**Hovering inspection vehicle for pipelines and subsea structures**

**Who and why**
- Our survey crews need a battery-powered, free-swimming underwater vehicle that can creep along a pipe, stop and look closely.
- We build and repair our own field equipment. Crews must reach the batteries on deck without taking off thrusters.

**Volume and cost**
- 6 vehicles a year.
- Hardware without sensors and navigation: at most €90,000 each. Tooling: at most €25,000 in all.

**Targets**
- Working depth 300 m in sea water (3 MPa), IP68.
- Survey for 8 hours at 0.5 m/s; hold station across a 0.4 m/s current.
- 48 V system, to suit our chargers; 2,200 W at full load.
- At most 2.5 m long, 1.7 m wide and 0.6 m high, so that it fits our vans.
- At most 310 kg in air, for our deck trolley.
- A dead vehicle must come up by itself, with a second means if it does not.
- Skin from 0 °C in the water to 50 °C on a sunny deck; assembled at 20 °C.

**Must fit**
- One lifting point for a shackle with a 16 mm pin, 10 kN.
- Our 8 mm data tether, with a pull of 500 N.
- Pool sensors of 20 kg in all: cameras, lamps, line lasers, sonars, Doppler log and inertial unit. The larger ones each have two M5 threads.

**Maker**
- Our workshop has machining, sheet metal, welding, laminating, electronics assembly and a test basin. Regional suppliers offer casting, forging, moulding, plastic forming, printing, cutting, coating and circuit boards.

The designer's answer:

**Standing still in a current**

Hovering sets the layout. I take the hull as 2.2 m long, 1.09 m wide and about 0.41 m deep without deck gear. Across 0.4 m/s the drag is 0.5 × 1,025 × 0.4² × 0.90 m² × 1.2 = 89 N. Ahead at 0.5 m/s it is 0.5 × 1,025 × 0.5² × 0.45 m² × 0.8 = 46 N. Two thrusters of 60 N on each axis give 120 N.

Four horizontal thrusters at 45° would give 170 N ahead or sideways. But they lose 30% of their thrust to the angle in every hour of survey, so I keep separate pairs for surge, sway and heave. Opposed surge thrusters also turn the vehicle: 2 × 60 N × 0.678 m = 81 N m.

The surge thrusters could stand astern. Each is 378 mm long with its guards, and 2,200 + 378 mm breaks the 2.5 m limit. They go outboard on struts instead, and the vehicle is 1,502 mm wide over the guards.

Heave and sway need passages through the hull. A motor can of 78 mm in a 110 mm duct would block half the area (78²/110²). I therefore put the motor round the duct: a flooded, potted ring motor with the blades inside its rotor. It has no rotating seal. Its large ceramic bearings are dear, so surge, which has free water around it, gets a plain can with a 112 mm propeller.

| Pair | Needed at 60 N | Motor rating |
|---|---|---|
| Surge | 1.2 N m at 1,850 rpm | 1.25 N m |
| Sway | 1.7 N m at 1,700 rpm | 2 N m |
| Heave | 1.4 N m at 1,700 rpm | 2 N m |

These torques are estimates. Surge comes to 1.2 × 194 rad/s = 232 W for an ideal 103 W, which is believable for a small propeller. Sway needs more than heave because its tunnels end in oval mouths of 116 × 62 mm, 59% of the duct's area.

At depth the sea pushes each surge shaft inward with 3 MPa × 113 mm² = 340 N. With the thrust that makes 400 N on the front 6001 bearing. Its retainer passes this to three M3 screws, 133 N each.

**Keeping dry at 300 m**

The hull floods, so the surge cans and the housings for batteries and electronics must hold the pressure. One big housing of the same length and room would be 326 mm in bore, and one leak would take everything. Changing a battery would also open the electronics. I use four equal housings: two for batteries, two for electronics. One tube drawing serves all four, which suits the cost aim.

They lie flat. Standing up, a housing of 438 mm with a 46 mm plug at each end takes 530 mm, and the 96 mm beacon on deck then breaks the 0.6 m limit.

The tubes are 6061-T6, 180 mm outside and 163 mm inside, turned and hard anodised. The stress at the seal bore is 2 × 3 × 90²/(90² − 82²) = 35 MPa. The caps work harder. In the middle a solid 20 mm disc sees 1.24 × 3 × (82/20)² = 63 MPa, and a port's edge up to three times that, 188 MPa, against a yield of about 240 MPa.

Each battery holds 48 V × 62 Ah, so the two give 5.95 kWh. Eight hours allow a mean of 744 W. Sensors, lamps and computers take about 300 W, and I expect 500 W in all at 0.5 m/s.

**A frame that lets the housings out**

Two long rails carry everything, with ribs outside them and bulkheads and cross plates between them. All are laser-cut 12 mm plate in 5052, joined by tenons and M6 screws. At that thickness an M6 thread in the edge keeps 3 mm on each side. A welded frame would need machining afterwards to hold its gaps. About 50 kg of aluminium plate would be about 150 kg in steel, which breaks the mass limit.

The gap is 440 mm both between the rails and between the bulkheads, so the same housing fits across the hull or along it. Shims take up what the plates vary. Electronics lift out upward through notches in the rails; batteries drop out through slots in the bulkheads.

A stainless fin between the bulkheads takes the shackle. Over its 64 mm eye stands a strip 18.6 mm high. As a beam held at both ends it sees 10,000 × 64/8 ÷ (12 × 18.6²/6) = 116 MPa. The fore bulkhead takes 5.4 kN through a tenon with 12 × 11 mm of bearing, which is 41 MPa.

The tether is clamped at an eye bolt 56 mm above its shelf, so the plug carries no pull. 500 N there is 28 N m, or 2.8 kN on the M8 screw under the 20 mm post.

**Floating without collapsing**

Light foam crushes at this depth. Closed-cell PVC of 250 kg/m³ crushes at 5 MPa and lifts 0.775 kg a litre. Syntactic foam of 400 kg/m³ would lift 0.625 kg and need a quarter more room. I estimate 137 litres, milled as slabs that fill the room between the plates, inside the skin.

The vehicle should swim 0.7% light, which is 1.9 kg. A steel weight hangs on a magnetic release as the second means. It has to lift a fully flooded electronics housing, which takes in about 7 litres, or 7.2 kg. A weight of 4.8 kg, 65 mm high, would give only 4.8 × 0.87 + 1.9 = 6.1 kg. So it is 117 mm high and weighs 8.6 kg, which makes 8.6 × 0.87 + 1.9 = 9.4 kg of lift, and it takes the place of trim lead in the fore body. The magnet holds 200 N; the weight pulls with 84 N in air.

**A plastic skin on an aluminium frame**

Hand-laminated fairings would cost many hours each, and moulding tools would spend the tooling money on one panel. I form 6 mm ASA sheet and trim it on a router. The price is growth: over 30 K the panels grow 2 mm a metre more than the frame. I fix the long panels near amidships and put most of their other screws into nuts that slide in T-slots. The longest run is 1.14 m from a fixed rib to the stern rib, 2.3 mm against 2.5 mm of travel. But while the frame is still at 20 °C, a skin at 50 °C outgrows it by 2.7 mm a metre, which makes 3.1 mm.

Ducts, guards, thruster feet and propellers are sintered PA12. Many end on the curved skin, and six vehicles a year pay for no injection moulds.

**Putting it together and getting in again**

I buy motors, bearings, seals, connectors, battery packs and sensors. The larger sensors hang by their M5 threads from the cross plates.

The frame is bolted up with heave thrusters, sensors and most of the foam. Then come batteries from below, electronics from above, the rest of the foam, sway thrusters and ducts. The leads run in a lane along each rail, held by rubber combs in three ribs. The skins and surge thrusters go on last.

The keel panel is the service hatch and comes off by ten screws with the thrusters left on. The drop weight and its guide follow, then the batteries. Each battery housing weighs about 21 kg and would fall with its last screw, so a welded steel stand and a hand-cranked lift table with a padded tray come with each vehicle. The stand is lashed to the deck and open below. It holds the keel 600 mm up on four padded saddles under the fore pod ribs and the well ribs, outboard of the hatch, with about 0.8 kN on each at most. The tray travels from 400 to 650 mm and takes each housing's weight before its screws come out. It also takes the drop weight when that is prised off its magnet.

**Where it stands**

- **Volume, 6 a year:** met; of our own pieces the skins alone need moulds, for forming.
- **Size:** met, 2,200 × 1,502 × 505 mm without the tether, against 2,500 × 1,700 × 600 mm.
- **Mass:** met, 275 kg against 310 kg.
- **300 m and IP68:** to be tested. The caps' ports are the weakest place.
- **8 hours at 0.5 m/s:** to be tested; 11.9 hours at the expected 500 W if the packs are emptied, about ten with some charge kept back.
- **0.4 m/s across:** to be tested; 120 N against 89 N.
- **48 V:** the packs have it, but it isn't shown that our chargers end at 54.6 V and suit the 8 A charging line; that must be checked. **2,200 W:** to be tested; thrusters take 38 A × 48 V = 1,824 W, which leaves 376 W for the rest, against about 300 W expected.
- **Coming up dead:** to be tested at sea on a recovery line, down to 300 m, also with ballast for a flooded electronics housing: 9.4 kg of lift against 7.2 kg of water. Fresh water in the basin would lift 2.4% less and let the vehicle sink, and the release is armed only deeper than 5 m. Foam squeezed by 1.4% would use up the 1.9 kg that brings the vehicle up without the release, so its loss at 3 MPa must be measured first and made up with more foam.
- **10 kN lift:** to be tested. The eye sees 116 MPa against about 200 MPa yield, but the rails under their notches are not worked out, and must be before anything is lifted.
- **500 N tether pull:** to be tested. The M8 screw bears its 2.8 kN, but DIN 580 rates an eye bolt only up to 45° from its axis, and the tether pulls square to it. An eye rated for 500 N in that direction must replace it.
- **0 to 50 °C:** missed while the frame is cool; the nuts need 3.1 mm and have 2.5 mm. Nuts and slots must get more travel, with room for a grade of ASA that grows a tenth more.
- **Sensors:** met, about 22 kg carried.
- **Battery access:** to be tested on the stand with its tray; ten screws open the hatch, the safing screw frees the weight, ten more free its guide and one battery, and no thruster comes off.
- **Cost:** not costed; parts and moulds must be priced against €90,000 and €25,000 before release. Formed skins, flat-cut plate, one tube drawing and printed ducts serve it.

Some weak spots stay open. The surge motors have only 4% of torque in hand, on an estimate; if the basin shows more than 1.25 N m, they need a finer propeller pitch or a longer motor. The rear propeller guard should touch the shaft at about 300 N, an estimate still to be tested; the force of a knock astern must be worked out, and the guard's ties thickened to suit. With an electronics housing fully flooded, the emergency lift has only 9.4 − 7.2 = 2.2 kg left for foam squeezed at depth and for my estimates, so a leak signal must end the dive early. Flooded aft, the vehicle would rise steeply, bow first. The stand and the lift table are deck gear and are not in the model.

design.py (build123d, millimetres) builds the pieces and their assembly, and ends with product, the parts list, where each made piece names the folder of its shop programs. Its other words: bodies: what moves as one, the first standing still; joins: how the copies of a body hold; joints: a tree, each at 0 in the pose drawn; cables: drawn only; order: each copy with the way it comes from, and how far; show: about six seconds of the product at work; yearly: how many are made in a year; spec: the ratings, loads, sizes and flows of such a product; drives: what moves each axis; balances: it walks, flies, swims or balances. Part 1 of 5:

FILE: design.py
"""Flat-hull hovering inspection AUV: four hubless tunnel thrusters, two pod thrusters, four dry housings in a flooded fairing."""
import functools
import math
from collections import defaultdict, namedtuple

from build123d import *


# ---------------------------------------------------------------- sizes
# Hull coordinates: x aft from the bow, y to starboard, z up from the seam between deck and belly. The assembly stands with its bow toward -y.
SEAM_Z = 302
PORT, STARBOARD = SIDES = (-1, 1)
DECK, BELLY = 1, -1

WALL = 6
JOINT_GAP, SEAM_GAP = 2, 0.6  # the hull floods and drains through its joints, and the panels grow into them
LINES = [  # x, half beam, deck height, belly depth, belly fullness (0 a vee, 1 as square as the deck)
    (0, 262, 8, 8, 1), (4, 310, 18, 18, 1), (25, 365, 30, 31, 0.95), (90, 430, 50, 61, 0.7), (220, 477, 72, 121, 0.35), (420, 513, 86, 205, 0.1),
    (660, 535, 96, 278, 0), (940, 546, 107, 304, 0), (1240, 546, 104, 302, 0), (1530, 542, 87, 274, 0.1), (1780, 510, 66, 207, 0.25),
    (1980, 446, 44, 122, 0.5), (2110, 393, 30, 59, 0.8), (2170, 360, 28, 33, 1), (2196, 330, 20, 20, 1), (2200, 300, 9, 9, 1)]
BOW_JOINT = [(575, 600), (582, 500), (622, 372), (548, 258), (365, 178), (345, 0)]  # starboard half, in plan
BOW_JOINT_R = 140
BILGE_Y = 326  # the joints between the keel panel, which is the service hatch, and the belly's sides
STRAP_X, STRAP, STRAP_SCREW = 362, (90, 100, 16), (390, 30)
WELL_X, WELL_D, WELL_OUTLET_D = (618, 1540), 222, 124
TUNNEL_X, TUNNEL_Z = (772, 1372), -12
MOUTH_SIZE, MOUTH_Z = (116, 62), (7, -8)
MOUTH_EAR = (82, 18)  # from the fore mouth's middle, above the seam
QUARTER_NOTCH = [(1756, 560), (1760, 490), (1815, 440), (1890, 424), (1942, 432), (1946, 560)]
MID_WINDOW, AFT_WINDOW = (1254, -34, 52, 60), (1987, 0, 56, 40)  # x, z, width, height

# Frame
PLATE = 12
FIT, SLIP = 0.5, 0.3  # play in a mortise, and all round a printed spigot
SKIN_GAP = 0.25
TENON, TENON_LONG = 30, 11
RAIL_IN = 220
RAIL_OUT, RAIL_MID = RAIL_IN + PLATE, RAIL_IN + PLATE / 2
RAIL_X = (150, 2046)
RAIL_WINDOWS = [(266, 326, -82, 30), (522, 648, -48, 45), (522, 608, -148, -88), (624, 654, -180, -88), (690, 750, -128, -100), (908, 1040, -185, 55), (1064, 1196, -185, 55),
                (1335, 1440, -152, -118), (1502, 1564, -48, 40), (1502, 1564, -182, -88), (1855, 1985, -72, -2)]  # x0, x1, z0, z1
RIB_X = {"Bow rib": 494, "Fore pod rib": 668, "Aft pod rib": 882, "Mid rib": 1222, "Tunnel rib": 1480, "Well rib": 1585, "Stern rib": 2024}
RIB_TENON_Z, RIB_POST, RIB_RIM = -22, 24, 16
RIB_WINDOW, RIB_BAND = (361, 470, 26), 28  # y0, y1 and top; the band left along the skin
LANE_EDGE, LANE_TOP, LANE_LOW_TOP, LANE_FLOOR = 345, -18, -104, -136  # the cable lane along each rail
LANES = {"sway": (289, -114, 8), "heave": (306, -114, 8), "side sounder": (334, -114, 6), "profiler": (278, -126, 6), "link": (306, -126, 8), "pod": (334, -126, 7),
         "battery": (320, -137, 12)}  # y, z and diameter of each lead
COMB_RIBS, COMB_Z = {"Aft pod rib": -1, "Mid rib": 1, "Tunnel rib": -1}, (-147, -104)  # each comb slides in from its rib's open side
BULKHEAD_X, BULKHEAD_TOP = (852, 1292), 86  # inner faces
BULKHEAD_SCREW_Z, BULKHEAD_TENON_Z, BULKHEAD_WINDOW = (64, -95, -190), -48, (24, 195, -78, 44)
HEAVE_PLATE_X, HEAVE_PLATE_Z = ((505, 735), (1425, 1645)), -74
HEAVE_SCREW_X, HEAVE_TENON_X = ((520, 645), (1502, 1625)), (585, 1545)
BOW_PLATE_AT, BOW_PLATE_TILT, BOW_PLATE_HALF, BOW_SCREW = (230, -6), 35, 40, 29
SHELF_X, SHELF_Z, SHELF_SCREW_X = (1842, 1996), 14, (1860, 1975)
DECK_SCREW_X, BOW_DECK_SCREW_X = (590, 940, 1260, 1625, 1885), (185, 335)
BELLY_SCREW_X, BOW_BELLY_SCREW_X = (1990,), (180,)
SIDE_SCREWS = {"Tunnel rib": (-11, -50), "Well rib": (-22, -60)}
BILGE_SCREWS = {"Bow rib": (276, 420), "Fore pod rib": (380,), "Aft pod rib": (380,), "Mid rib": (380,), "Well rib": (380,), "Stern rib": (362,)}
KEEL_RIBS, KEEL_SCREW_Y = ("Fore pod rib", "Aft pod rib", "Mid rib", "Well rib"), 276
# Over 30 K the long panels grow 2 mm a metre more than the frame. They are fixed near ANCHOR_X; their other screws go into nuts that slide in T-slots.
ANCHOR_X, ANCHOR_RIB, SLIDE_NUT_DEEP, SLOT_BOSS = 940, "Aft pod rib", 10.5, (60, 28)  # the nut's depth under the screw's head
SLOT_HIGH, SLOT_NECK, SLIDE_NUT_HIGH, NUT_PIN, NUT_PIN_DEEP, NUT_NOTCH = 8.5, 10, 6, (3, 16), 7.5, (26, 23)  # the notch is the foam's
SlideNut = namedtuple("SlideNut", "length width along through pins")  # its travel each way along the plate's edge and through the plate; its pins, from the screw
RIB_NUT = SlideNut(20, 14, 0.6, 2.5, (8.5,))  # the slot's ends keep it from turning, and one pin from falling out
RAIL_NUT = SlideNut(24, 11, 2.5, 0.6, (-9, 9))  # its two forks run on two pins, which do both
ANODE_AT, ANODE, BUTTON = ((852, -142), (1675, -155)), (44, 14), (19, 12)  # each thruster, each pressure housing and the strobe have button anodes of their own
WEIGHT_AT, WEIGHT, WEIGHT_SCREW = ((1398, -179),), (150, 50, 22), (55, 14)  # abaft the centre of mass; before it the drop weight serves as trim; the screws' half spacing and grip
DROP_AT, DROP = (777, 0, -161), (110, 117)  # the drop weight's upper face, its diameter and height: it ends inside the keel's skin
RELEASE, RELEASE_FLANGE, RELEASE_SCREW_Z = (92, 28, 50), (14, 95), (-98, -78)
GUIDE, GUIDE_Z, GUIDE_RIB, GUIDE_EAR, GUIDE_SCREW = (115, 123), (-264, -212), (6, 5), (8, 75), (68, -240)  # bore and outside; ribs and their diameter; the ears' thickness and reach; y, z
SAFING_GRIP, SAFING_LONG, SAFING_ROOM = 105, 120, 15  # the safing screw, M8, and its counterbore

# Lifting fin
FIN_TOP = [(802, 100), (838, 143), (885, 154), (1065, 152), (1125, 134), (1148, 104)]
FIN_EYES = [(928, 121, 130, 22), (1056, 121, 64, 25)]  # x, z, length, height: a slot for the tag lines, and over the centre of mass the eye for a 16 mm shackle pin
LIFT_AT = (FIN_EYES[1][0], 0, FIN_EYES[1][1] + FIN_EYES[1][3] / 2)
FIN_SPINE, FIN_TENON_Z, FIN_SCREW_Z = (-66, 56), 2, (-42, 38)
FIN_STEP_R = 20  # where the head runs into the spine, under the deck

# Foam: closed-cell PVC of 250 kg/m3 (HCP 50 class), which works at 300 m and crushes at 5 MPa; each slab is sealed with paint
FOAM_GAP, ROD_HOLE = 2, 10
FOAM = {  # first face, thickness, slabs, top of the lane; a slab between fixed plates has 0.5 of play
    "Nose foam": (232, 96, 1, 16), "Bow foam": (328, 80, 1, 16), "Shoulder foam": (408, 80, 1, 16), "Fore foam": (500, 80.5, 1, LANE_TOP), "Fore well foam": (580.5, 80.5, 1, LANE_TOP),
    "Side foam": (888, 81.5, 3, LANE_LOW_TOP), "Sounder foam": (1132.5, 81.5, 1, LANE_LOW_TOP), "Aft well foam": (1486, 92.5, 1, LANE_TOP), "Aft foam": (1591, 88, 1, -10)}
FOAM_RODS = ((290, 42), (385, 42))
FOAM_NUTS = {"Aft well foam": ("Tunnel rib", "Well rib"), "Aft foam": ("Well rib",)}  # these slabs lie on ribs, and are notched for their slide nuts
QUARTER_FOAM, SHELF_FOAM, NUT_ROOM = 70, 90, 32
INNER_FOAM_X, INNER_FOAM, INNER_FOAM_LOW, INNER_FOAM_GAP, LEAD_NOTCH = ((506, 822), (1322, 1650)), 100, -55, 7, 28
KEY_WAY = 12  # down through the inner foam to each screw of the sensors under it
SOUNDER_NOTCH, STERN_FOAM_HALF = (472, 600, -42, 10), 352  # room for a key at the sounders' screws
CENTRE_FOAM, CENTRE_RODS, CENTRE_FOAM_STEP = (87.5, 5), ((60, 62), (170, 62)), (7, -178, 60)  # above and below this step it clears the ribs' screws
KEEL_FOAM_X, KEEL_FOAM, KEEL_FOAM_TOP, STERN_FOAM, TRANSOM_FOAM = 1608, 46, -90, 70, 48

# Pressure housings for 3 MPa. The electronics lift out through notches in the rails; the batteries drop out through slots in the bulkheads.
TUBE_OD, TUBE_ID, SEAL_BORE, SEAL_DEPTH = 180, 163, 164, 28
CAP_OD, CAP_FLANGE, CAP_SPIGOT, CAP_HOLLOW = 184, 20, 24, 120
SHIM, SHIM_NOTCH, CAP_NOTCH, BATTERY_SLOT = 1, 122, 116, 34  # each shim is cut from 0.5, 1 or 1.5 mm sheet, to the gap as measured
CAP_FACE = RAIL_IN - SHIM
TUBE_LENGTH = 2 * (CAP_FACE - CAP_FLANGE)
CAP_PCD, CAP_MOUNT_PCD, CAP_LUG_R, CAP_SCREW_SEAT = 172, 160, 66.5, 5
CAP_RING, CAP_GROOVE, CAP_GROOVE_AT = (158, 3.5), (158.4, 4.6), (4, 13)  # 20% squeeze, 75% fill
SMALL, LARGE, PACK_PORT = 12, 16, 20  # the ports' threads, all of 1.5 pitch: for sockets of 10 A, of 25 A (thrusters) and of 50 A (batteries) a contact
PORT_HEX, LOCK_D = {SMALL: 19, LARGE: 22, PACK_PORT: 27}, {SMALL: 15, LARGE: 20, PACK_PORT: 24}
PORT_RING, PORT_GROOVE = 1.5, (2, 1.15)  # face seal: 23% squeeze, 77% fill
CAP_ANODE_R = 74  # in the rail's notch, or the bulkhead's slot
CAP_PROBE_R = 75  # the leak probe reaches down to the tube's floor, below the lowest cells
PORT_R, PLUG_LONG, PLUG_THREAD, SOCKET_HEX, SOCKET_LONG = 44, 46, 24, 8, 22
STEM_TAIL, STEM_END = 6, PLUG_THREAD + 10  # a socket's stem ends in a keyed header; the plug on it reaches this far behind the port's face
BATTERY_Y, BATTERY_Z = 93, -165
PAYLOAD_AT, CONTROL_AT = (410, -45), (1745, -62)
PACK_D, PACK_LONG, PACK_HEAD, CELL_D, CELL_PITCH = 161, 312, 28, 21.6, 22.5
PACK_ROD, PACK_SLEEVE = 358, 6  # an insulating sleeve lies between each rod and the cells
SHEET, BEND_R, LUG_END = 2, 2, 7
TRAY = (146, 338, 14, 15)  # width, length, lug width, lug hole height
TRAY_RING = 10  # carries the tray's far end in the tube's bore
STANDOFF, POWER_STANDOFF = 8, 12
BOARD = 1.6
POWER_BOARD, DRIVER_BOARD, BOARD_EDGE = (120, 110), (50, 96), 4
POWER_Y, CONVERTER_Y, COMPUTER_Y, DRIVER_XY = -160, -52, -283, [(x, y) for y in (-101, -274) for x in (-33, 33)]
CONVERTER, COMPUTER = (116, 60, 22), (96, 90, 32)
TRAY_WAYS, GROMMET = (-96, -224), (16, 12, 21, 2)  # hole, bore, flange, its thickness
FAN_Y = -187
FAN_S = 50  # side of the square frame
FAN_T = 15  # depth of the frame
FAN_P = 40  # pitch of the four screw holes
FAN_HOLE = 4.3  # screw hole
FAN_BORE = 47.2  # air duct's inner diameter
FAN_HUB = 25  # rotor hub's diameter
FAN_BLADES, FAN_ARMS, FAN_ARM, FAN_WIRE = 7, 3, 2.2, 1.2  # blades, struts, their depth, a lead's diameter
POWER_IN, POWER_OUT, POWER_AUX, POWER_BUS = ((-26, 45), (1, 45)), [(x, -45) for x in (-40, -24, -8, 8, 24, 40)], (48, 20), (-48, 20)
POWER_CHARGE, POWER_PACKS, POWER_KEY, POWER_ENABLE = (27, 47), ((20, -2), (34, -2)), (-47, 45), ((-49, 38), (-49, 31))
PAYLOAD_IN = (-14, 44)
DRIVER_IN, DRIVER_OUT, DRIVER_CAN, DRIVER_LEAK = (0, 35), (0, -40), ((12, 43), (-12, 43)), (17, 4)  # supply and CAN sockets stand upright: the pod's cap leaves no room at the board's end
SUPPLY_PLUG, SIGNAL_PLUG = (11, 20), (6, 9)  # the heights of the socket on the board, and of the plug in it
DRIVER_PHASES, DRIVER_HALL = (-8, -4.5, -1), 10.5

# Ring thruster: 60 N at about 1,700 rpm takes 1.7 N m in a tunnel and 1.4 N m in a well
BORE, DUCT_WALL, SOCKET, FLANGE = 110, 3, 6, 5
END_ROOM = 1  # over a well duct's spigot, which passes a rolled plate that varies by 0.5
RING_OD, RING_HALF, RING_PCD = 186, 24, 173
SIDE_PLATE, PILOT = 18, 3
RING_END = RING_HALF + SIDE_PLATE
STATOR_OD, STATOR_ID, STATOR_LONG, WINDING = 160, 134, 20, 7
MAGNET_OD, MAGNET_ID, MAGNET_LONG = 132, 122, 24
RING_BEARING, RING_BALL, RING_SHIELD = (120, 136, 8), 4, (0.6, 0.2)  # a shield's thickness, and its gap
ROTOR_END, RING_MAZE = RING_HALF + RING_BEARING[2] + 2, (0.3, 0.6)  # the rotor's ends run in steps of the side plates; the radial and axial gaps keep grit from the bearings
SLEEVE_OD = 114
RING_LEAD_Z, RING_NOTCH, RING_FLAT = 15, 10, 0.6
RING_BLADE, RING_PITCH = [(57, 58, 5), (46, 52, 4.5), (34, 40, 3.5), (22, 24, 2.6), (11, 6, 1.8)], 110  # radius, chord, thickness
HEAVE_Z = HEAVE_PLATE_Z + PLATE + RING_END
NOZZLE_HIGH, GUARD_ID, GUARD_RING, GUARD_SCREW_R, GUARD_TURN = 26, 196, 4, 104.5, 15
VANES, VANE, BLADE_EDGE = 8, 6, 1.2

# Pod thruster: 60 N at about 1,850 rpm and 1.2 N m
POD_AT = (660, 678, -36)
CAN_OD, CAN_BORE, CAN_LONG, CAN_SPIGOT, CAN_SCREW_Z = 78, 70, 215, 24, 7
CAN_RING, CAN_GROOVE, CAN_GROOVE_AT = (65, 3), (65.25, 4), 15
CAN_MOUTH, CAN_MOUTH_LONG = 71.5, 11.5  # wider than the O-ring, which passes the screw holes untouched
NOSE = 12
POD_STATOR_Z = 172
LEAD_GUARD, LEAD_GUARD_Z, LEAD_GUARD_NOTCH = 2, 143.5, (27.5, 80)  # the notches' inner radius and angle
POD_PROBE_Y, POD_TEST_AT = 26.5, (20, 30)  # the test port's radius and angle
FRAMELESS_MOTOR_OD = 70  # stator's outer diameter
FRAMELESS_MOTOR_STACK = 18  # length of the lamination stack
FRAMELESS_MOTOR_LEN = 28  # stator's length over both end windings
FRAMELESS_MOTOR_GAP_D = 51  # stator's inner diameter
FRAMELESS_MOTOR_GAP = 0.6  # air gap between rotor and stator
FRAMELESS_MOTOR_BORE = 40  # rotor's bore
FRAMELESS_MOTOR_RIM = 2  # bare rim on the stack's end faces, outside the windings
FRAMELESS_MOTOR_SLOTS = 18  # stator slots
FRAMELESS_MOTOR_POLES = 20  # rotor poles
FRAMELESS_MOTOR_HALL = 3  # Hall sensors, hung from a board over the upper windings down to the rotor's magnets; 0 if none
FRAMELESS_MOTOR_BOARD = 2.5  # height that the sensor board adds at +z
FRAMELESS_MOTOR_WIRE = 1.8  # phase lead's outer diameter
SHAFT_D, POD_BEARING, POD_SEAL = 12, (12, 28, 8), (12, 22, 7)  # bearings 6001
TAIL_FACE, TAIL_END, TAIL_D, STAR_PCD = 225, 262, 50, 63
SHAFT_SEAT, SHAFT_SLIP, SHAFT_NOSE = 12.01, 11.97, 11  # k5 under the bearings, ground; the seals pass over the nose and its pin hole untouched
SHAFT_LAND = 11.92  # as ground; 25 um of hard chrome bring it to the slip size, which the rear bearing passes without touching
SEAL_WASHER = (12.5, 21.8, 2)  # two seals, with grease between them; this washer backs the outer, and a shoulder of the same bore the inner
SEAL_Z = [TAIL_END - 0.5 - POD_SEAL[2] - k * (POD_SEAL[2] + SEAL_WASHER[2]) for k in (1, 0)]
BEARING_Z, END_FLOAT = (CAN_LONG - CAN_SPIGOT, 233), 0.2
RETAINER, RETAINER_PCD = (48, 23, 3), 38
HUB_Z, HUB_PIN_Z = 150, 181
PROP_Z, PROP_LONG, PROP_WEB, PROP_PITCH = 266, 42, 4, 110
PROP_BLADE = [(14, 32, 6), (25, 46, 5), (37, 56, 4), (47, 52, 3), (54, 34, 2.2), (56, 16, 1.8)]
STAR_R, STAR_Z, TIE_R, TIE_D, TIE_TURNS, TIE_VANE = 73, (232, 330), 71, 14, (-45, 0, 45), 10
BRACKET, BRACKET_LUG_X = (54, 104, 15, 15), 19.5
BRACKET_DROP = 20
FOOT_X, FOOT_Z, FOOT_Y, FOOT_BOLT_Z, FOOT_SEAT = (632, 1006), (-76, -27), 558, (-38, -64), 9
STRUT_X, STRUT_RING, STRUT_POCKET, STRUT_SCREW_Z, SLIT = (700, 850), 6, 3, (-39, -64), 3
STRUT_ANODE = (598, -60)
POD_LEAD_Z, POD_LEAD_X, POD_CHANNEL = -51, 760, 9
POD_LEAD = [(815, 440, -85), *((x, y, POD_LEAD_Z) for x, y in ((787, 496), (745, 521), (615, 512.5))), (440, 530, -22), (440, 590, -22)]
POD_LEAD_BEND, SLEEVE = 50, (10, 29, 46)  # the sleeve's diameter, and its lengths before and after the bend

# Deck gear
SONAR_AT, BEACON_AT, ANTENNA_AT, POST_AT, STROBE_AT, EYE_AT = (302, -128), (1005, 112), (1196, 0), (1684, 170), (1734, -142), (1905, -30)
PAD_D, PAD, PAD_PCD, PAD_WAY = 70, 2, 48, 20
MODEM_X, MODEM_Y, MODEM_Z, MODEM_D = (102, 338), 135, 82, 72
CRADLE_X, CRADLE_Z, CRADLE_BOLT_Z = (248, 316), 36, 48
MODEM_LEAD_X, MODEM_WAY, MODEM_SLOT = 545, (462, 46, 21), (26, 6.5)  # passes the lead's plug; a grommet closes it
POST_D, POST_HIGH, POST_PORT_Z, POST_WAY, POST_LID = 60, 48, 33, 36, (48, 2)
POST_STEM, POST_BEND, POST_SLANT = 16, 16, 40  # its socket's short stem leaves the lead room for this bend, and for its slant down through the deck
STROBE_D, STROBE_HIGH, DOME_D, DOME_HIGH, DOME_FLANGE, DOME_PCD, DOME_RING = 124, 14, 86, 44, 5, 106, (88, 2)
SONAR, BEACON, ANTENNA = (82, 76, 62, 113), (120, 96), (88, 58)
SONAR_SCREWS = (6, 42, 7)  # count, height and head
MODEM_STUBS = (4, 18), (-22, 10)
EYE_POST_D, EYE_POST_HIGH, STOPPER_D, TETHER_D = 20, 38, 28, 8
POCKET_WALL_Y, POCKET_SOCKET, POCKET_SCREWS = 405, (1806, 22), ((1765, 425), (1850, 392), (1938, 392))

# Sensors
STUB_Z, STUB = 26, 20
SPACER_D, SPACERS = 12, {"Camera": 35, "Laser": 35, "Profiler": 35, "Lamp": 70, "Keel sonar": 70}  # under the heave plates they bring each face to the skin, and the sonar's head out of it
SENSORS = {  # diameter or depth, length, half the spacing of its two M5 holes
    "Camera": (64, 95, 20), "Lamp": (54, 80, 17), "Laser": (38, 100, 12), "Imager": (64, 90, 36), "Profiler": (80, 138, 55),
    "Keel sonar": (70, 155, 22), "Doppler log": (122, 130, 44), "Inertial unit": (128, 100, 46)}
BOW_SENSORS = [("Imager", 0), *((name, side * y) for side in SIDES for name, y in (("Camera", 94), ("Lamp", 170)))]
DOWN_SENSORS = ([(name, x, side * 158) for side in SIDES for name, x in (("Camera", 540), ("Laser", 593), ("Lamp", 642))], [("Profiler", 1533, -150), ("Keel sonar", 1533, 150)])
SHELF_SENSORS = [("Doppler log", 1916, -112), ("Inertial unit", 1916, 112)]
BOW_OPENINGS = [(124, 0, 100, 104), *((x, side * y, 96, 54) for side in SIDES for x, y in ((124, 94), (134, 170)))]  # x, y, length, width
BELLY_OPENINGS = [(591, -158, 176, 72), (591, 158, 176, 72), (1533, -150, 176, 92), (1533, 150, 84, 84), (1916, -112, 190, 190)]
MID_SOUNDER, AFT_SOUNDER = (50, 72, 50), (62, 44, 50)  # long, high, deep
MID_SOUNDER_TILT, AFT_SOUNDER_AT = 27, (402, -5)

PITCH = {3: 0.5, 4: 0.7, 5: 0.8, 6: 1, 8: 1.25, 12: 1.5, 16: 1.5, 20: 1.5}
CLEAR = {3: 3.4, 4: 4.5, 5: 5.5, 6: 6.6, 8: 9}
WASHERS = {4: (4.3, 9, 0.8), 5: (5.3, 10, 1), 6: (6.4, 12, 1.6), 8: (8.4, 16, 1.6)}  # ISO 7089
WASHER_ROOM = 13  # the counterbore for an M6 washer
SINK, HEAD_SUNK = 2.24, 0.4  # ISO 10642 head over its thread, and its depth under the skin
X, Y, Z = Vector(1, 0, 0), Vector(0, 1, 0), Vector(0, 0, 1)
LOW = (Align.CENTER, Align.CENTER, Align.MIN)
HIGH = (Align.CENTER, Align.CENTER, Align.MAX)


# ---------------------------------------------------------------- features
Bore = namedtuple("Bore", "at along d depth thread sink flat under", defaults=(0, 0, False, 0))


def tapped(at, along, d, thread):
    """A tapped hole, drilled two and a half pitches past its thread."""
    return Bore(Vector(at), Vector(along), d, thread + 2.5 * PITCH[d], thread)


def plain(at, along, d, depth, **more):
    return Bore(Vector(at), Vector(along), d, depth, **more)


def tap_drill(d):
    return round(d - PITCH[d] + 0.01, 1)


def around(radius, count, start=0, z=0):
    return [Vector(radius, 0, z).rotate(Axis.Z, start + 360 * k / count) for k in range(count)]


def corners(width, length, z=0):
    return [Vector(a * width / 2, b * length / 2, z) for a in (-1, 1) for b in (-1, 1)]


def moved(bores, place):
    return [b._replace(at=(place * Pos(b.at)).position, along=(place * Pos(b.along)).position - place.position) for b in bores]


def section(*points):
    """Half a section, radius and height, to revolve about Z."""
    with BuildSketch(Plane.XZ) as sketch:
        Polygon(*points, align=None)
    return sketch.sketch


def ring_section(inner, outer, z0, z1):
    return section((inner / 2, z0), (outer / 2, z0), (outer / 2, z1), (inner / 2, z1))


def bore(bores):
    """Cuts these holes from the part in hand, each with its thread, countersink and drill point."""
    cutters = []
    for b in bores:
        r = (tap_drill(b.d) if b.thread else b.d) / 2
        rim = [(b.sink / 2 + 1, -1)] if b.under else [(b.sink / 2, -4), (b.sink / 2, 0)]
        mouth = [*rim, (b.d / 2, (b.sink - b.d) / 2)] if b.sink else [(b.d / 2, -2)]
        step = [(b.d / 2, b.thread), (r, b.thread)] if b.thread else []
        outline = [(0, mouth[0][1]), *mouth, *step, (r, b.depth), (0, b.depth + (0 if b.flat else 0.6 * r))]
        cutter = Solid.revolve(Face(Wire.make_polygon([(u, 0, v) for u, v in outline])), 360, Axis.Z)
        cutters.append(Plane(b.at, z_dir=b.along).location * (cutter.transform_geometry(Matrix()) if b.under else cutter))  # as a spline where it meets the lofted skin
    add(cutters, mode=Mode.SUBTRACT)


def openings(rows, radius=None):
    """Round-cornered openings (x, y, length, width); without a radius their ends are half rounds, or their corners R20 if they are wider than long."""
    with BuildSketch() as sketch:
        for x, y, length, width in rows:
            with Locations((x, y)):
                if length == width and not radius:
                    Circle(width / 2)
                elif radius or width > length:
                    RectangleRounded(length, width, radius or 20)
                else:
                    SlotOverall(length, width)
    return sketch.sketch


def spans(rows):
    return [((x0 + x1) / 2, (y0 + y1) / 2, x1 - x0, y1 - y0) for x0, x1, y0, y1 in rows]


# ---------------------------------------------------------------- hull lines
SPANS = len(LINES) - 1
FAIRED = [[2 * a - b for a, b in zip(*LINES[:2])], *LINES, [2 * b - a for a, b in zip(*LINES[-2:])]]


def station(u):
    """The lines, faired by a cubic B-spline; u counts rows from the bow."""
    i = min(max(int(u), 0), SPANS - 1)
    t = u - i
    weights = ((1 - t) ** 3, 3 * t ** 3 - 6 * t * t + 4, -3 * t ** 3 + 3 * t * t + 3 * t + 1, t ** 3)
    return [sum(w * row[k] for w, row in zip(weights, FAIRED[i:])) / 6 for k in range(5)]


def outside(half, u, t):
    """A point of the starboard skin; t runs from the seam (0) to the centreline (1)."""
    x, beam, deck, belly, full = station(u)
    full = 1 if half == DECK else full
    lean, rise, spread = 0.02 - 0.008 * full, 0.45 + 0.47 * full, 0.15 + 0.77 * full
    w = ((1 - t) ** 3, 3 * t * (1 - t) ** 2, 3 * t * t * (1 - t), t ** 3)
    return Vector(x, beam * (w[0] + w[1] * (1 - lean) + w[2] * spread), (deck if half == DECK else -belly) * (w[1] * rise + w[2] + w[3]))


def normal(half, u, t, e=0.001):
    return (outside(half, u + e, t) - outside(half, u - e, t)).cross(outside(half, u, t + e) - outside(half, u, t - e)).normalized() * -half


def root(rising, low, high):
    for _ in range(22):
        middle = (low + high) / 2
        low, high = (low, middle) if rising(middle) > 0 else (middle, high)
    return low


@functools.cache
def spot(half, x, y=None, z=None, t=None, inset=0):
    """The point at x and one of y, z or t that lies inset inside the skin, and the skin's normal there."""
    n = Vector()
    for _ in range(4 if inset else 1):
        u = root(lambda v: station(v)[0] - x - n.X * inset, 0, SPANS)
        if y is not None:
            t = root(lambda v: abs(y) + n.Y * inset - outside(half, u, v).Y, 0, 1)
        elif z is not None:
            t = root(lambda v: half * (outside(half, u, v).Z - z - n.Z * inset), 0, 1)
        n = normal(half, u, t)
    p = outside(half, u, t) - n * inset
    return (mirrored(p), mirrored(n)) if y is not None and y < 0 else (p, n)


def mirrored(v, side=PORT):
    return Vector(v.X, side * v.Y, v.Z)


@functools.cache
def hull(half, inset=0):
    """The deck's or the belly's body, lofted through its sections, inset inside the skin."""
    steps, marks = 3 * SPANS, [0, 0.05, 0.11, 0.18, 0.26, 0.35, 0.44, 0.53, 0.62, 0.7, 0.78, 0.86, 0.93, 1]
    sections = []
    for i in range(steps + 1):
        u = SPANS * i / steps
        side = [outside(half, u, t) - normal(half, u, t) * inset for t in marks]
        side[0] -= Z * side[0].Z
        if i in (0, steps):  # bow and stern end in a narrow flat, with draft
            side = [Vector(LINES[-bool(i)][0] + (-1 if i else 1) * (0.96 * inset + 0.025 * half * p.Z), p.Y, p.Z) for p in side]
        points = side + [mirrored(p) for p in side[-2::-1]]
        arch = Edge.make_spline(points, parameters=marks + [2 - t for t in marks[-2::-1]])
        sections.append(Wire([arch, Edge.make_line(points[-1], points[0])]))
    seam, *skin = Solid.make_loft(sections).faces().sort_by(Axis.Z, reverse=half == BELLY)
    return Solid(Shell([Face(seam.outer_wire()), *skin])).fix()


def girth(x, inset):
    """The starboard half of the hull's section at x, inset inside the skin, drawn in y and z."""
    deck, belly = ([(p.Y * (p.Y > 1), p.Z) for p in (spot(half, x, t=k / 14, inset=inset)[0] for k in range(1, 15))] for half in (DECK, BELLY))
    seam = (spot(DECK, x, z=0, inset=inset)[0].Y, 0)
    with BuildSketch() as sketch:
        with BuildLine():
            Spline(seam, *deck)
            Line(deck[-1], belly[-1])
            Spline(seam, *belly)
        make_face()
    return sketch.sketch


def narrow_end(x0, x1):
    return x0 if x0 + x1 < LINES[-1][0] else x1


def flank(x0, x1, inset, side):
    """A length of the hull's side near the seam, for the pieces that are shaped to it."""
    sections = []
    for k in range(5):
        x = x0 + (x1 - x0) * k / 4
        points = [Vector(x, side * spot(DECK if z > 0 else BELLY, x, z=z, inset=inset)[0].Y, z) for z in (-100, -80, -62, -46, -32, -20, -10, 0, 10, 20, 32, 45, 60)]
        back = [points[-1], Vector(x, side * 470, 90), Vector(x, 0, 90), Vector(x, 0, -130), Vector(x, side * 400, -130), points[0]]
        sections.append(Wire([Edge.make_spline(points, parameters=[p.Z for p in points]), *Wire.make_polygon(back, close=False).edges()]))
    return Solid.make_loft(sections)


def skin_screw(half, x, d, y=None, z=None, plate=Vector(), hold=13):
    """A countersunk hole, as square to the skin as the plate behind it (given by its normal) allows. The head's middle lies just under the skin."""
    p, n = spot(half, x, y, z, inset=0 if plate.length else hold)
    slant = n.dot(plate)
    along, under = (plate * slant - n).normalized(), round(0.2 + HEAD_SUNK + abs(slant) * (SINK * d + 1) / 2, 1)  # from the skin's highest point at the rim
    return plain((p if plate.length else p + n * hold) - along * (under - HEAD_SUNK), along, CLEAR[d], WALL + 3, sink=SINK * d + 2 * under, under=under)


def behind(screw, d, thread=13):
    """The tapped hole in the plate's edge under a fairing screw."""
    return tapped(screw.at + screw.along * (screw.under + WALL - 1), screw.along, d, thread)


def both_sides(bores):
    return [b._replace(at=mirrored(b.at, side), along=mirrored(b.along, side)) for side in SIDES for b in bores]


def on_deck(x, y):
    p, n = spot(DECK, x, y)
    return Plane(p, X - n * n.X, n).location


# ---------------------------------------------------------------- where the plates stand, and what is screwed to them
def across(x, side=STARBOARD, thickness=PLATE):
    """A plate that stands across the hull from x aft, drawn in y and z; to port it is turned round."""
    return Plane((x + thickness * (side < 0), 0, 0), Y * side, X * side).location


def rail_place(side):
    return Plane((0, RAIL_OUT if side > 0 else -RAIL_IN, 0), X, -Y).location


BOW_PLATE = Plane((BOW_PLATE_AT[0], 0, BOW_PLATE_AT[1]), -Z.rotate(Axis.Y, -BOW_PLATE_TILT), X.rotate(Axis.Y, -BOW_PLATE_TILT)).location
BULKHEADS = [across(BULKHEAD_X[0] - PLATE), across(BULKHEAD_X[1])]
HEAVE_PLATE, SHELF = Pos(0, 0, HEAVE_PLATE_Z), Pos(0, 0, SHELF_Z)
CAP_MOUNTS = around(CAP_MOUNT_PCD / 2, 2, 30) + around(CAP_MOUNT_PCD / 2, 2, -30)


def rail_screws(x, y=RAIL_MID, half=DECK):
    return [skin_screw(half, at, 5, y=y, plate=Y) for at in x]


def cap_screws(x, z):
    return [(x + p.X, z + p.Y) for p in CAP_MOUNTS]


def rib_screw_z(name):
    x = RIB_X[name]
    return round(spot(DECK, x, RAIL_OUT)[0].Z) - 24, round(spot(BELLY, x, RAIL_OUT + RIB_POST)[0].Z) + 22


def rib_screws():
    """x and z of the screws through each rail into its ribs. The first is countersunk: the payload housing passes over it."""
    return [(x, z) for name, x in RIB_X.items() for z in rib_screw_z(name)]


def side_screws(name):
    return [skin_screw(BELLY, RIB_X[name], 6, z=z, plate=X) for z in SIDE_SCREWS.get(name, ())]


def bilge_screws(name):
    return [skin_screw(BELLY, RIB_X[name], 5, y=y, plate=X) for y in BILGE_SCREWS.get(name, ())]


def keel_screws(name):
    return [skin_screw(BELLY, RIB_X[name], 5, y=KEEL_SCREW_Y, plate=X)] if name in KEEL_RIBS else []


def rib_sliding(name):
    """The fairing screws at this rib that go into slide nuts."""
    return [] if name == ANCHOR_RIB else keel_screws(name) + (side_screws(name) + bilge_screws(name) if RIB_X[name] > ANCHOR_X else [])


def rail_sliding():
    return rail_screws(x for x in DECK_SCREW_X if x != ANCHOR_X) + rail_screws(BELLY_SCREW_X, half=BELLY)


def screw_size(screw):
    return next(d for d, clear in CLEAR.items() if clear == screw.d)


def nut_place(screw, plate):
    """On top of the slide nut, whose length lies along the edge of a plate with this normal."""
    return Plane(screw.at + screw.along * (screw.under + SLIDE_NUT_DEEP), screw.along.cross(plate), -screw.along).location


def pin_bores(screws, plate, nut):
    """Beside each screw, from the plate's edge through the lip and across the slot into its floor."""
    return [plain(b.at + b.along * (b.under + WALL - 1) + b.along.cross(plate) * u, b.along, NUT_PIN[0], NUT_PIN_DEEP + NUT_PIN[1] + FIT - WALL + 1) for b in screws for u in nut.pins]


def strap_screws():
    return [plain(p - n * 0.2, -n, 4.5, WALL + 2, sink=8.4) for p, n in [spot(BELLY, *STRAP_SCREW)]]


def foot_bolts(name):
    """Where the pod's foot is bolted through the belly into a rib."""
    found = [spot(BELLY, RIB_X[name], z=z) for z in FOOT_BOLT_Z if "pod" in name]
    return [plain(p, Vector(0, -n.Y, -n.Z).normalized(), CLEAR[6], WALL + 2) for p, n in found]


def ear_screws():
    return [skin_screw(DECK, TUNNEL_X[0] + k * MOUTH_EAR[0], 6, z=MOUTH_EAR[1]) for k in (-1, 1)]


def pocket_screws():
    return [plain(p - n * 0.2, -n, 4.5, WALL + 2, sink=8.4) for p, n in (spot(DECK, *at) for at in POCKET_SCREWS)]


def pad_screws(at):
    """Three countersunk screws from inside the deck into a fitting's base."""
    return moved([plain(p, Z, CLEAR[5], WALL + 2, sink=SINK * 5) for p in around(PAD_PCD / 2, 3, 60, 0.1 - WALL)], on_deck(*at))


def pad_way(at):
    return moved([plain((0, 0, 0), -Z, PAD_WAY, WALL + 2)], on_deck(*at))


def cross_screws():
    """x and z of the screws through each rail into the plates between the rails."""
    bow = [(BOW_PLATE * Pos(k * BOW_SCREW, 0, PLATE / 2)).position for k in (-1, 1)]
    return [*((p.X, p.Z) for p in bow), *((x, HEAVE_PLATE_Z + PLATE / 2) for pair in HEAVE_SCREW_X for x in pair), *((x, SHELF_Z + PLATE / 2) for x in SHELF_SCREW_X),
            *((x + k * PLATE / 2, z) for x, k in zip(BULKHEAD_X, (-1, 1)) for z in BULKHEAD_SCREW_Z)]


def edge_taps(places):
    return [tapped((x, side * RAIL_IN, PLATE / 2), Y * -side, 6, 15) for x in places for side in SIDES]


def sensor_drop(name, plate):
    return SPACERS[name] if plate is HEAVE_PLATE else 0


def sensor_place(name, x, y, plate):
    """A sensor hangs under its plate, its plug toward the nearer rail or, on the bow plate, downward."""
    return plate * Pos(x, y, -sensor_drop(name, plate)) * Rot(0, 0, 0 if plate is BOW_PLATE else math.copysign(90, y))


def sensor_holes(name):
    return [Vector(0, k * SENSORS[name][2], 0) for k in (-1, 1)]


def sensor_bores(rows, plate):
    return [plain((plate.inverse() * sensor_place(name, x, y, plate) * Pos(p + Z * (sensor_drop(name, plate) + PLATE))).position, -Z, CLEAR[5], PLATE + 1)
            for name, x, y in rows for p in sensor_holes(name)]


def sounder_place(rib, side=STARBOARD):
    """An echo sounder's face looks out along its z; one of its sides lies on a rib."""
    if rib == "Mid rib":
        x, z, _, height = MID_WINDOW
        look = Y.rotate(Axis.X, -MID_SOUNDER_TILT)
        at = Vector(RIB_X[rib] + (PLATE + MID_SOUNDER[0]) / 2, spot(BELLY, x, z=z, inset=WALL)[0].Y, z) - look * 9
    else:
        look, at = Y, Vector(RIB_X[rib] - (PLATE + AFT_SOUNDER[0]) / 2, *AFT_SOUNDER_AT)
    return Plane(mirrored(at, side), X if rib == "Mid rib" else -X, mirrored(look, side)).location


def sounder_taps(size):
    return [tapped((-size[0] / 2, k * 12, -size[2] * 0.6), X, 5, 10) for k in (-1, 1)]


def sounder_screws(rib, side=STARBOARD):
    taps = moved(sounder_taps(MID_SOUNDER if rib == "Mid rib" else AFT_SOUNDER), sounder_place(rib, side)) if rib in ("Mid rib", "Stern rib") else []
    return [plain(b.at - b.along * PLATE, b.along, CLEAR[5], PLATE + 1, sink=SINK * 5) for b in taps]


CRADLE_BOLTS = [(CRADLE_X[0] + 12, CRADLE_BOLT_Z), (CRADLE_X[1] - 12, CRADLE_BOLT_Z)]
MODEM_SCREW_X = (CRADLE_X[0] + 20, CRADLE_X[1] - 14)


# ---------------------------------------------------------------- fairing
KEEL_UP = Rot(180, 0, 0)  # the belly's pieces are drawn keel up, as they lie on the tool


def joint_outline(bow):
    """In plan, all that lies on the bow's side of the curved joint, or on the other."""
    points = [*BOW_JOINT, *((x, -y) for x, y in BOW_JOINT[-2::-1])]
    end = LINES[0][0] - 20 if bow else LINES[-1][0] + 20
    with BuildSketch() as sketch:
        with BuildLine():
            FilletPolyline(*points, radius=BOW_JOINT_R)
            Polyline(points[-1], (end, points[-1][1]), (end, points[0][1]), points[0])
        make_face()
    return Sketch() + Pos((-1 if bow else 1) * JOINT_GAP / 2, 0) * sketch.sketch


def notch_outline(side):
    with BuildSketch() as sketch:
        with BuildLine():
            points = [(x, side * y) for x, y in QUARTER_NOTCH]
            FilletPolyline(*points, radius=16)
            Line(points[-1], points[0])
        make_face()
    return sketch.sketch


def side_openings():
    """Tunnel mouths and sounder windows, drawn in x and z."""
    with BuildSketch() as sketch:
        with Locations(*zip(TUNNEL_X, MOUTH_Z)):
            Ellipse(MOUTH_SIZE[0] / 2, MOUTH_SIZE[1] / 2)
        add(openings([(MID_WINDOW[0], MID_WINDOW[1] + 8, MID_WINDOW[2], MID_WINDOW[3] + 16), AFT_WINDOW], 7))
    return sketch.sketch


def deck_openings():
    return [openings([*((x, 0, WELL_D, WELL_D) for x in WELL_X), (MODEM_WAY[0], MODEM_Y, *MODEM_WAY[1:]), (*EYE_AT, EYE_POST_D + 6, EYE_POST_D + 6),
                      ((FIN_TOP[0][0] + FIN_TOP[-1][0]) / 2, 0, FIN_TOP[-1][0] - FIN_TOP[0][0] + 16, PLATE + 2)]), *(notch_outline(side) for side in SIDES)]


def bow_deck_openings():
    return [openings([(sum(MODEM_X) / 2, MODEM_Y, MODEM_X[1] - MODEM_X[0] + 6, MODEM_D + 2)], 8)]


def belly_openings():
    lead_y = round(spot(BELLY, POD_LEAD_X, z=POD_LEAD_Z, inset=WALL / 2)[0].Y)
    return [openings([(POD_LEAD_X, side * lead_y, 64, 22) for side in SIDES])]


def keel_openings():
    rows = [*((x, 0, WELL_OUTLET_D, WELL_OUTLET_D) for x in WELL_X), *BELLY_OPENINGS, (*DROP_AT[:2], DROP[0] + 10, DROP[0] + 10)]
    return [openings([(x, -y, length, width) for x, y, length, width in rows])]


def bow_belly_openings():
    return [openings(BOW_OPENINGS)]


def flank_openings(half):
    """The side openings that reach into this half, as they lie on its piece."""
    faces = [f for f in side_openings().faces() if half == BELLY or abs(f.center().X - MID_WINDOW[0]) > 1]
    return faces if half == DECK else [KEEL_UP * f for f in faces]


def deck_bores():
    return [*both_sides(rail_screws(DECK_SCREW_X) + ear_screws() + pocket_screws()), *(b for at in (ANTENNA_AT, POST_AT, STROBE_AT) for b in pad_way(at)),
            *(b for at in (BEACON_AT, ANTENNA_AT, POST_AT, STROBE_AT) for b in pad_screws(at))]


def bow_deck_bores():
    return both_sides(rail_screws(BOW_DECK_SCREW_X)) + pad_screws(SONAR_AT) + pad_way(SONAR_AT)


def belly_bores():
    return moved(both_sides([b for name in list(RIB_X)[1:] for b in side_screws(name) + bilge_screws(name) + foot_bolts(name)]), KEEL_UP)


def hatch_screws():
    return both_sides(rail_screws(BELLY_SCREW_X, half=BELLY) + [b for name in KEEL_RIBS for b in keel_screws(name)])


def keel_bores():
    return moved(hatch_screws() + both_sides(strap_screws()), KEEL_UP)


def bow_belly_bores():
    return moved(both_sides(rail_screws(BOW_BELLY_SCREW_X, half=BELLY) + bilge_screws("Bow rib")), KEEL_UP)


@functools.cache
def shell(half):
    turn = KEEL_UP if half == BELLY else Location()
    with BuildPart() as part:
        add(turn * hull(half))
        add(turn * hull(half, WALL), mode=Mode.SUBTRACT)
        split(bisect_by=Plane.XY.offset(SEAM_GAP / 2))
    return part.part


def fairing(half, bow, plan, bores):
    with BuildPart() as part:
        add(shell(half))
        extrude(joint_outline(bow), amount=SEAM_Z + 20, both=True, mode=Mode.INTERSECT)
        for sketch in plan:
            extrude(sketch, amount=SEAM_Z + 20, both=True, mode=Mode.SUBTRACT)
        for face in [] if bow else flank_openings(half):
            extrude(Plane.XZ * face, amount=600, both=True, mode=Mode.SUBTRACT)
        bore(bores)
    return part.part


def make_deck_fairing():
    return fairing(DECK, False, deck_openings(), deck_bores())


def make_bow_deck():
    return fairing(DECK, True, bow_deck_openings(), bow_deck_bores())


def belly_panel(side):
    # the belly is parted along both bilges, being too large to form in one
    with BuildPart() as panel:
        add(fairing(BELLY, False, belly_openings(), belly_bores()))
        split(bisect_by=Plane((0, -side * (BILGE_Y + JOINT_GAP / 2), 0), X, Y * -side))
    return panel.part


def make_keel_panel():
    """Comes off by ten screws, with the pods left on: batteries, relief valves, trim weights and anodes lie behind it."""
    with BuildPart() as panel:
        add(fairing(BELLY, False, keel_openings(), keel_bores()))
        for side in SIDES:
            split(bisect_by=Plane((0, side * (BILGE_Y - JOINT_GAP / 2), 0), X, Y * -side))
    return panel.part


def make_bow_strap():
    """Screwed inside the keel panel's tongue; its front third lies on the bow belly, so that the tongue cannot gape."""
    p, n = spot(BELLY, STRAP_X, 0, inset=WALL)
    with BuildPart() as strap:
        with BuildSketch(Plane(p, X - n * n.X, -n)):
            RectangleRounded(*STRAP[:2], 10)
        extrude(amount=STRAP[2], both=True)
        add(hull(BELLY, WALL + 0.1), mode=Mode.INTERSECT)
        bore([plain(b.at + b.along * WALL, b.along, 3.3, STRAP[2]) for b in both_sides(strap_screws())])
    return strap.part


def make_port_belly():
    return belly_panel(PORT)


def make_starboard_belly():
    return belly_panel(STARBOARD)


def make_bow_belly():
    return fairing(BELLY, True, bow_belly_openings(), bow_belly_bores())


def make_starboard_pocket():
    """The liner of the recess in the stern quarter, which shelters the charging socket; to port, the magnetic key."""
    fore, aft = QUARTER_NOTCH[0][0], QUARTER_NOTCH[-1][0]
    room = [(fore - 2, 560), (fore - 2, 470), (fore + 28, POCKET_WALL_Y), (aft + 2, POCKET_WALL_Y), (aft + 2, 560)]
    with BuildPart() as pocket:
        with BuildSketch():
            Polygon(*room[::-1], align=None)
            offset(amount=DUCT_WALL, kind=Kind.INTERSECTION)
            with Locations(*POCKET_SCREWS):
                Circle(15)
        extrude(amount=80)
        with BuildSketch(Plane.XY.offset(DUCT_WALL)):
            Polygon(*room[::-1], align=None)
        extrude(amount=80, mode=Mode.SUBTRACT)
        add(hull(DECK, WALL + 0.1), mode=Mode.INTERSECT)
        bore([plain(b.at + b.along * WALL, b.along, 3.3, 14) for b in pocket_screws()] + [plain((POCKET_SOCKET[0], POCKET_WALL_Y, POCKET_SOCKET[1]), -Y, 12.4, 5)])
    return pocket.part


def make_port_pocket():
    with BuildPart() as pocket:
        add(mirror(make_starboard_pocket(), Plane.XZ, mode=Mode.PRIVATE))
    return pocket.part


# ---------------------------------------------------------------- frame
def open_slot(at, width, way):
    """Round about this point, and open upward (1) or downward (-1)."""
    with BuildSketch() as sketch:
        with Locations((at[0], at[1] + way * SEAM_Z / 2)):
            SlotCenterToCenter(SEAM_Z, width, rotation=90)
    return sketch.sketch


def in_edge(screws, plate):
    """Under the heads of these screws, in the plane of this plate, with x along each screw."""
    return [Location(tuple(b.at + b.along * b.under)[:2], math.degrees(math.atan2(b.along.Y, b.along.X))) for b in moved(screws, plate.inverse())]


def t_slots(screws, plate, nut):
    with BuildSketch() as sketch:
        with Locations(*(place * Pos(SLIDE_NUT_DEEP, 0) for place in in_edge(screws, plate))):
            Rectangle(SLIDE_NUT_DEEP, SLOT_NECK, align=(Align.MAX, Align.CENTER))
            Rectangle(SLOT_HIGH, nut.length + 2 * nut.along, align=(Align.MIN, Align.CENTER))
    return sketch.sketch


def slide_nut_bores(d):
    return [tapped((0, 0, SLIDE_NUT_HIGH), -Z, d, SLIDE_NUT_HIGH + 2)]


def slide_nut(nut, d):
    """Notched at both ends for its pins, which also end its travel."""
    notch = nut.length / 2 - (nut.pins[-1] - NUT_PIN[0] / 2 - nut.along)
    with BuildPart() as part:
        with BuildSketch():
            RectangleRounded(nut.length, nut.width, 0.5)
            with GridLocations(nut.length, 0, 2, 1):
                RectangleRounded(2 * notch, NUT_PIN[0] + 2 * nut.through, 1, mode=Mode.SUBTRACT)
        extrude(amount=SLIDE_NUT_HIGH)
        bore(slide_nut_bores(d))
    return part.part


def make_slide_nut_m5():
    return slide_nut(RIB_NUT, 5)


def make_slide_nut_m6():
    return slide_nut(RIB_NUT, 6)


def make_rail_nut_m5():
    return slide_nut(RAIL_NUT, 5)


def rail_bores():
    sunk, *ribs = rib_screws()
    clear = [*cross_screws(), *ribs, *cap_screws(*PAYLOAD_AT), *cap_screws(*CONTROL_AT)]
    taps = [*CRADLE_BOLTS, *ANODE_AT, *((x + k * WEIGHT_SCREW[0], z) for x, z in WEIGHT_AT for k in (-1, 1)), *((x + p.X, TUNNEL_Z + p.Y) for x in TUNNEL_X for p in around(RING_PCD / 2, 4))]
    edge = rail_screws((ANCHOR_X, *BOW_DECK_SCREW_X)) + rail_screws(BOW_BELLY_SCREW_X, half=BELLY)
    return [*(plain((x, z, PLATE), -Z, CLEAR[6], PLATE + 1) for x, z in clear), *(plain((*sunk, z), way, CLEAR[6], PLATE + 1, sink=SINK * 6) for z, way in ((PLATE, -Z), (0, Z))),
            *(tapped((x, z, PLATE), -Z, 6, PLATE + 2) for x, z in taps), *moved([behind(b, 5) for b in edge] + pin_bores(rail_sliding(), Y, RAIL_NUT), rail_place(STARBOARD).inverse())]

def make_rail():
    stations = [RAIL_X[0] + (RAIL_X[1] - RAIL_X[0]) * (1 - math.cos(math.pi * k / 24)) / 2 for k in range(25)]
    top, bottom = ([(x, spot(half, x, RAIL_OUT, inset=WALL + SKIN_GAP)[0].Z) for x in stations] for half in (DECK, BELLY))
    bow = (BOW_PLATE * Pos(0, 0, PLATE / 2)).position
    with BuildPart() as rail:
        with BuildSketch():
            with BuildLine():
                Spline(*bottom)
                Line(bottom[-1], top[-1])
                Spline(*top)
                Line(top[0], bottom[0])
            make_face()
            add(openings(spans(RAIL_WINDOWS), 10), mode=Mode.SUBTRACT)
            add(t_slots(rail_sliding(), rail_place(STARBOARD), RAIL_NUT), mode=Mode.SUBTRACT)
            for at in (PAYLOAD_AT, CONTROL_AT):
                add(open_slot(at, CAP_NOTCH, 1), mode=Mode.SUBTRACT)
            with Locations(*((x, TUNNEL_Z) for x in TUNNEL_X)):
                Circle(BORE / 2 + DUCT_WALL + SLIP, mode=Mode.SUBTRACT)
            with Locations(*((x, RIB_TENON_Z) for x in RIB_X.values()), (BULKHEAD_X[0] - PLATE / 2, BULKHEAD_TENON_Z), (BULKHEAD_X[1] + PLATE / 2, BULKHEAD_TENON_Z)):
                Rectangle(PLATE + FIT, TENON + FIT, mode=Mode.SUBTRACT)
            with Locations(*((x, HEAVE_PLATE_Z + PLATE / 2) for x in HEAVE_TENON_X), (sum(SHELF_X) / 2, SHELF_Z + PLATE / 2)):
                Rectangle(TENON + FIT, PLATE + FIT, mode=Mode.SUBTRACT)
            with Locations((bow.X, bow.Z)):
                Rectangle(PLATE + FIT, TENON + FIT, rotation=BOW_PLATE_TILT, mode=Mode.SUBTRACT)
        extrude(amount=PLATE, dir=Z)
        bore(rail_bores())
    return rail.part


def rib_bores(name):
    fixed = foot_bolts(name) + bilge_screws(name) + keel_screws(name) * (name == ANCHOR_RIB) if RIB_X[name] < ANCHOR_X else []
    edge = [behind(b, screw_size(b)) for b in fixed] + pin_bores(rib_sliding(name), X, RIB_NUT)
    rods = [plain((y, z, PLATE), -Z, CLEAR[8], PLATE + 1) for y, z in FOAM_RODS if name != "Stern rib"]
    sunk = [b for screw in sounder_screws(name) for b in (screw, screw._replace(at=screw.at + screw.along * PLATE, along=-screw.along))]  # from both faces: the rib serves either side
    return [*(tapped((RAIL_OUT, z, PLATE / 2), X, 6, 15) for z in rib_screw_z(name)), *rods, *moved(edge + sunk, across(RIB_X[name] - PLATE / 2).inverse())]


def rib(name):
    x, place, full = narrow_end(RIB_X[name] - PLATE / 2, RIB_X[name] + PLATE / 2), across(RIB_X[name] - PLATE / 2), name != "Stern rib"
    with BuildSketch() as lane:
        add(girth(x, WALL + RIB_RIM))
        add(openings(spans([(RAIL_OUT + RIB_POST, LANE_EDGE, -SEAM_Z, RIB_WINDOW[2] if full else LANE_TOP)]), 8), mode=Mode.INTERSECT)
        with Locations(*in_edge(keel_screws(name) + bilge_screws(name), place)):
            RectangleRounded(2 * SLOT_BOSS[1], SLOT_BOSS[0], 8, mode=Mode.SUBTRACT)
    with BuildPart() as part:
        with BuildSketch():
            add(girth(x, WALL + SKIN_GAP))
            split(bisect_by=Plane.YZ.offset(RAIL_OUT))
            with Locations((RAIL_OUT, RIB_TENON_Z)):
                Rectangle(2 * TENON_LONG, TENON)
            add(lane.sketch, mode=Mode.SUBTRACT)
            if full:
                with BuildSketch(mode=Mode.SUBTRACT):
                    add(girth(x, WALL + RIB_BAND))
                    add(openings(spans([(*RIB_WINDOW[:2], -SEAM_Z, RIB_WINDOW[2])]), 8), mode=Mode.INTERSECT)
            if rib_sliding(name):
                add(t_slots(rib_sliding(name), place, RIB_NUT), mode=Mode.SUBTRACT)
        extrude(amount=PLATE, dir=Z)
        bore(rib_bores(name))
    return part.part


def make_bow_rib():
    return rib("Bow rib")


def make_fore_pod_rib():
    return rib("Fore pod rib")


def make_aft_pod_rib():
    return rib("Aft pod rib")


def make_mid_rib():
    return rib("Mid rib")


def make_tunnel_rib():
    return rib("Tunnel rib")


def make_well_rib():
    return rib("Well rib")


def make_stern_rib():
    return rib("Stern rib")


def make_cable_comb():
    """Goes on when the leads are laid: each is pushed through a slit into its own hole, and the comb along them into a rib's window. The sway lead bends here, in an open slot."""
    with BuildPart() as comb:
        with BuildSketch():
            add(openings(spans([(RAIL_OUT + RIB_POST, LANE_EDGE, *COMB_Z)]), 4))
            for use, (y, z, d) in LANES.items():
                with Locations((y, z)):
                    Circle(d / 2, mode=Mode.SUBTRACT)
                    Rectangle(d if use == "sway" else 2, SEAM_Z, align=(Align.CENTER, Align.MIN if z > sum(COMB_Z) / 2 else Align.MAX), mode=Mode.SUBTRACT)
        extrude(amount=PLATE, dir=Z)
    return comb.part


def bulkhead_bores():
    clear = [*((0, z) for z in FIN_SCREW_Z), *(at for side in SIDES for at in cap_screws(side * BATTERY_Y, BATTERY_Z))]
    return [*(plain((side * y, z, PLATE), -Z, CLEAR[8], PLATE + 1) for side in SIDES for y, z in CENTRE_RODS), *(plain((y, z, PLATE), -Z, CLEAR[6], PLATE + 1) for y, z in clear),
            *(tapped((side * RAIL_IN, z, PLATE / 2), X * -side, 6, 15) for side in SIDES for z in BULKHEAD_SCREW_Z), *(tapped((0, z, 0), Z, 6, PLATE + 2) for z in RELEASE_SCREW_Z),
            *(tapped((b.at.Y, b.at.Z, 0), Z, 5, PLATE + 2) for b in guide_screws())]


def make_bulkhead():
    with BuildPart() as bulkhead:
        with BuildSketch():
            add(girth(BULKHEAD_X[0] - PLATE, WALL + 2))
            mirror(about=Plane.YZ)
            with Locations((0, BULKHEAD_TOP)):
                Rectangle(2 * RAIL_IN, 2 * SEAM_Z, align=(Align.CENTER, Align.MAX), mode=Mode.INTERSECT)
            with Locations((0, BULKHEAD_TENON_Z)):
                Rectangle(2 * (RAIL_IN + TENON_LONG), TENON)
            for side in SIDES:
                add(open_slot((side * BATTERY_Y, BATTERY_Z), BATTERY_SLOT, -1), mode=Mode.SUBTRACT)
                add(openings(spans([(*sorted(side * y for y in BULKHEAD_WINDOW[:2]), *BULKHEAD_WINDOW[2:])]), 16), mode=Mode.SUBTRACT)
            with Locations((0, FIN_TENON_Z)):
                Rectangle(PLATE + FIT, TENON + FIT, mode=Mode.SUBTRACT)
            add(openings([(0, BULKHEAD_TOP, 24, 48)], 8), mode=Mode.SUBTRACT)  # the antenna's lead
        extrude(amount=PLATE, dir=Z)
        bore(bulkhead_bores())
    return bulkhead.part


def cross_plate(x0, x1, tenon, bores, well=None):
    """A plate that lies between the rails, with a tenon into each."""
    with BuildPart() as plate:
        with BuildSketch():
            with Locations(((x0 + x1) / 2, 0)):
                Rectangle(x1 - x0, 2 * RAIL_IN)
            with Locations((tenon, 0)):
                Rectangle(TENON, 2 * (RAIL_IN + TENON_LONG))
            if well:
                with Locations((well, 0)):
                    Circle(BORE / 2 + DUCT_WALL + SLIP, mode=Mode.SUBTRACT)
        extrude(amount=PLATE)
        bore(bores)
    return plate.part


def heave_plate_bores(k):
    taps = [tapped(p + X * WELL_X[k], -Z, d, PLATE + 2) for d, start in ((6, 45), (5, 0)) for p in around(RING_PCD / 2, 4, start, PLATE)]
    return taps + edge_taps(HEAVE_SCREW_X[k]) + sensor_bores(DOWN_SENSORS[k], HEAVE_PLATE)


def make_fore_heave_plate():
    return cross_plate(*HEAVE_PLATE_X[0], HEAVE_TENON_X[0], heave_plate_bores(0), WELL_X[0])


def make_aft_heave_plate():
    return cross_plate(*HEAVE_PLATE_X[1], HEAVE_TENON_X[1], heave_plate_bores(1), WELL_X[1])


def bow_plate_bores():
    return edge_taps((-BOW_SCREW, BOW_SCREW)) + sensor_bores([(name, 0, y) for name, y in BOW_SENSORS], BOW_PLATE)


def make_bow_plate():
    return cross_plate(-BOW_PLATE_HALF, BOW_PLATE_HALF, 0, bow_plate_bores())


def shelf_bores():
    return [*edge_taps(SHELF_SCREW_X), *sensor_bores(SHELF_SENSORS, SHELF), plain((*EYE_AT, PLATE), -Z, CLEAR[8], PLATE + 1)]


def make_navigation_shelf():
    return cross_plate(*SHELF_X, sum(SHELF_X) / 2, shelf_bores())


def fin_bores():
    return [tapped((x, z, PLATE / 2), X * way, 6, 15) for x, way in zip(BULKHEAD_X, (1, -1)) for z in FIN_SCREW_Z]
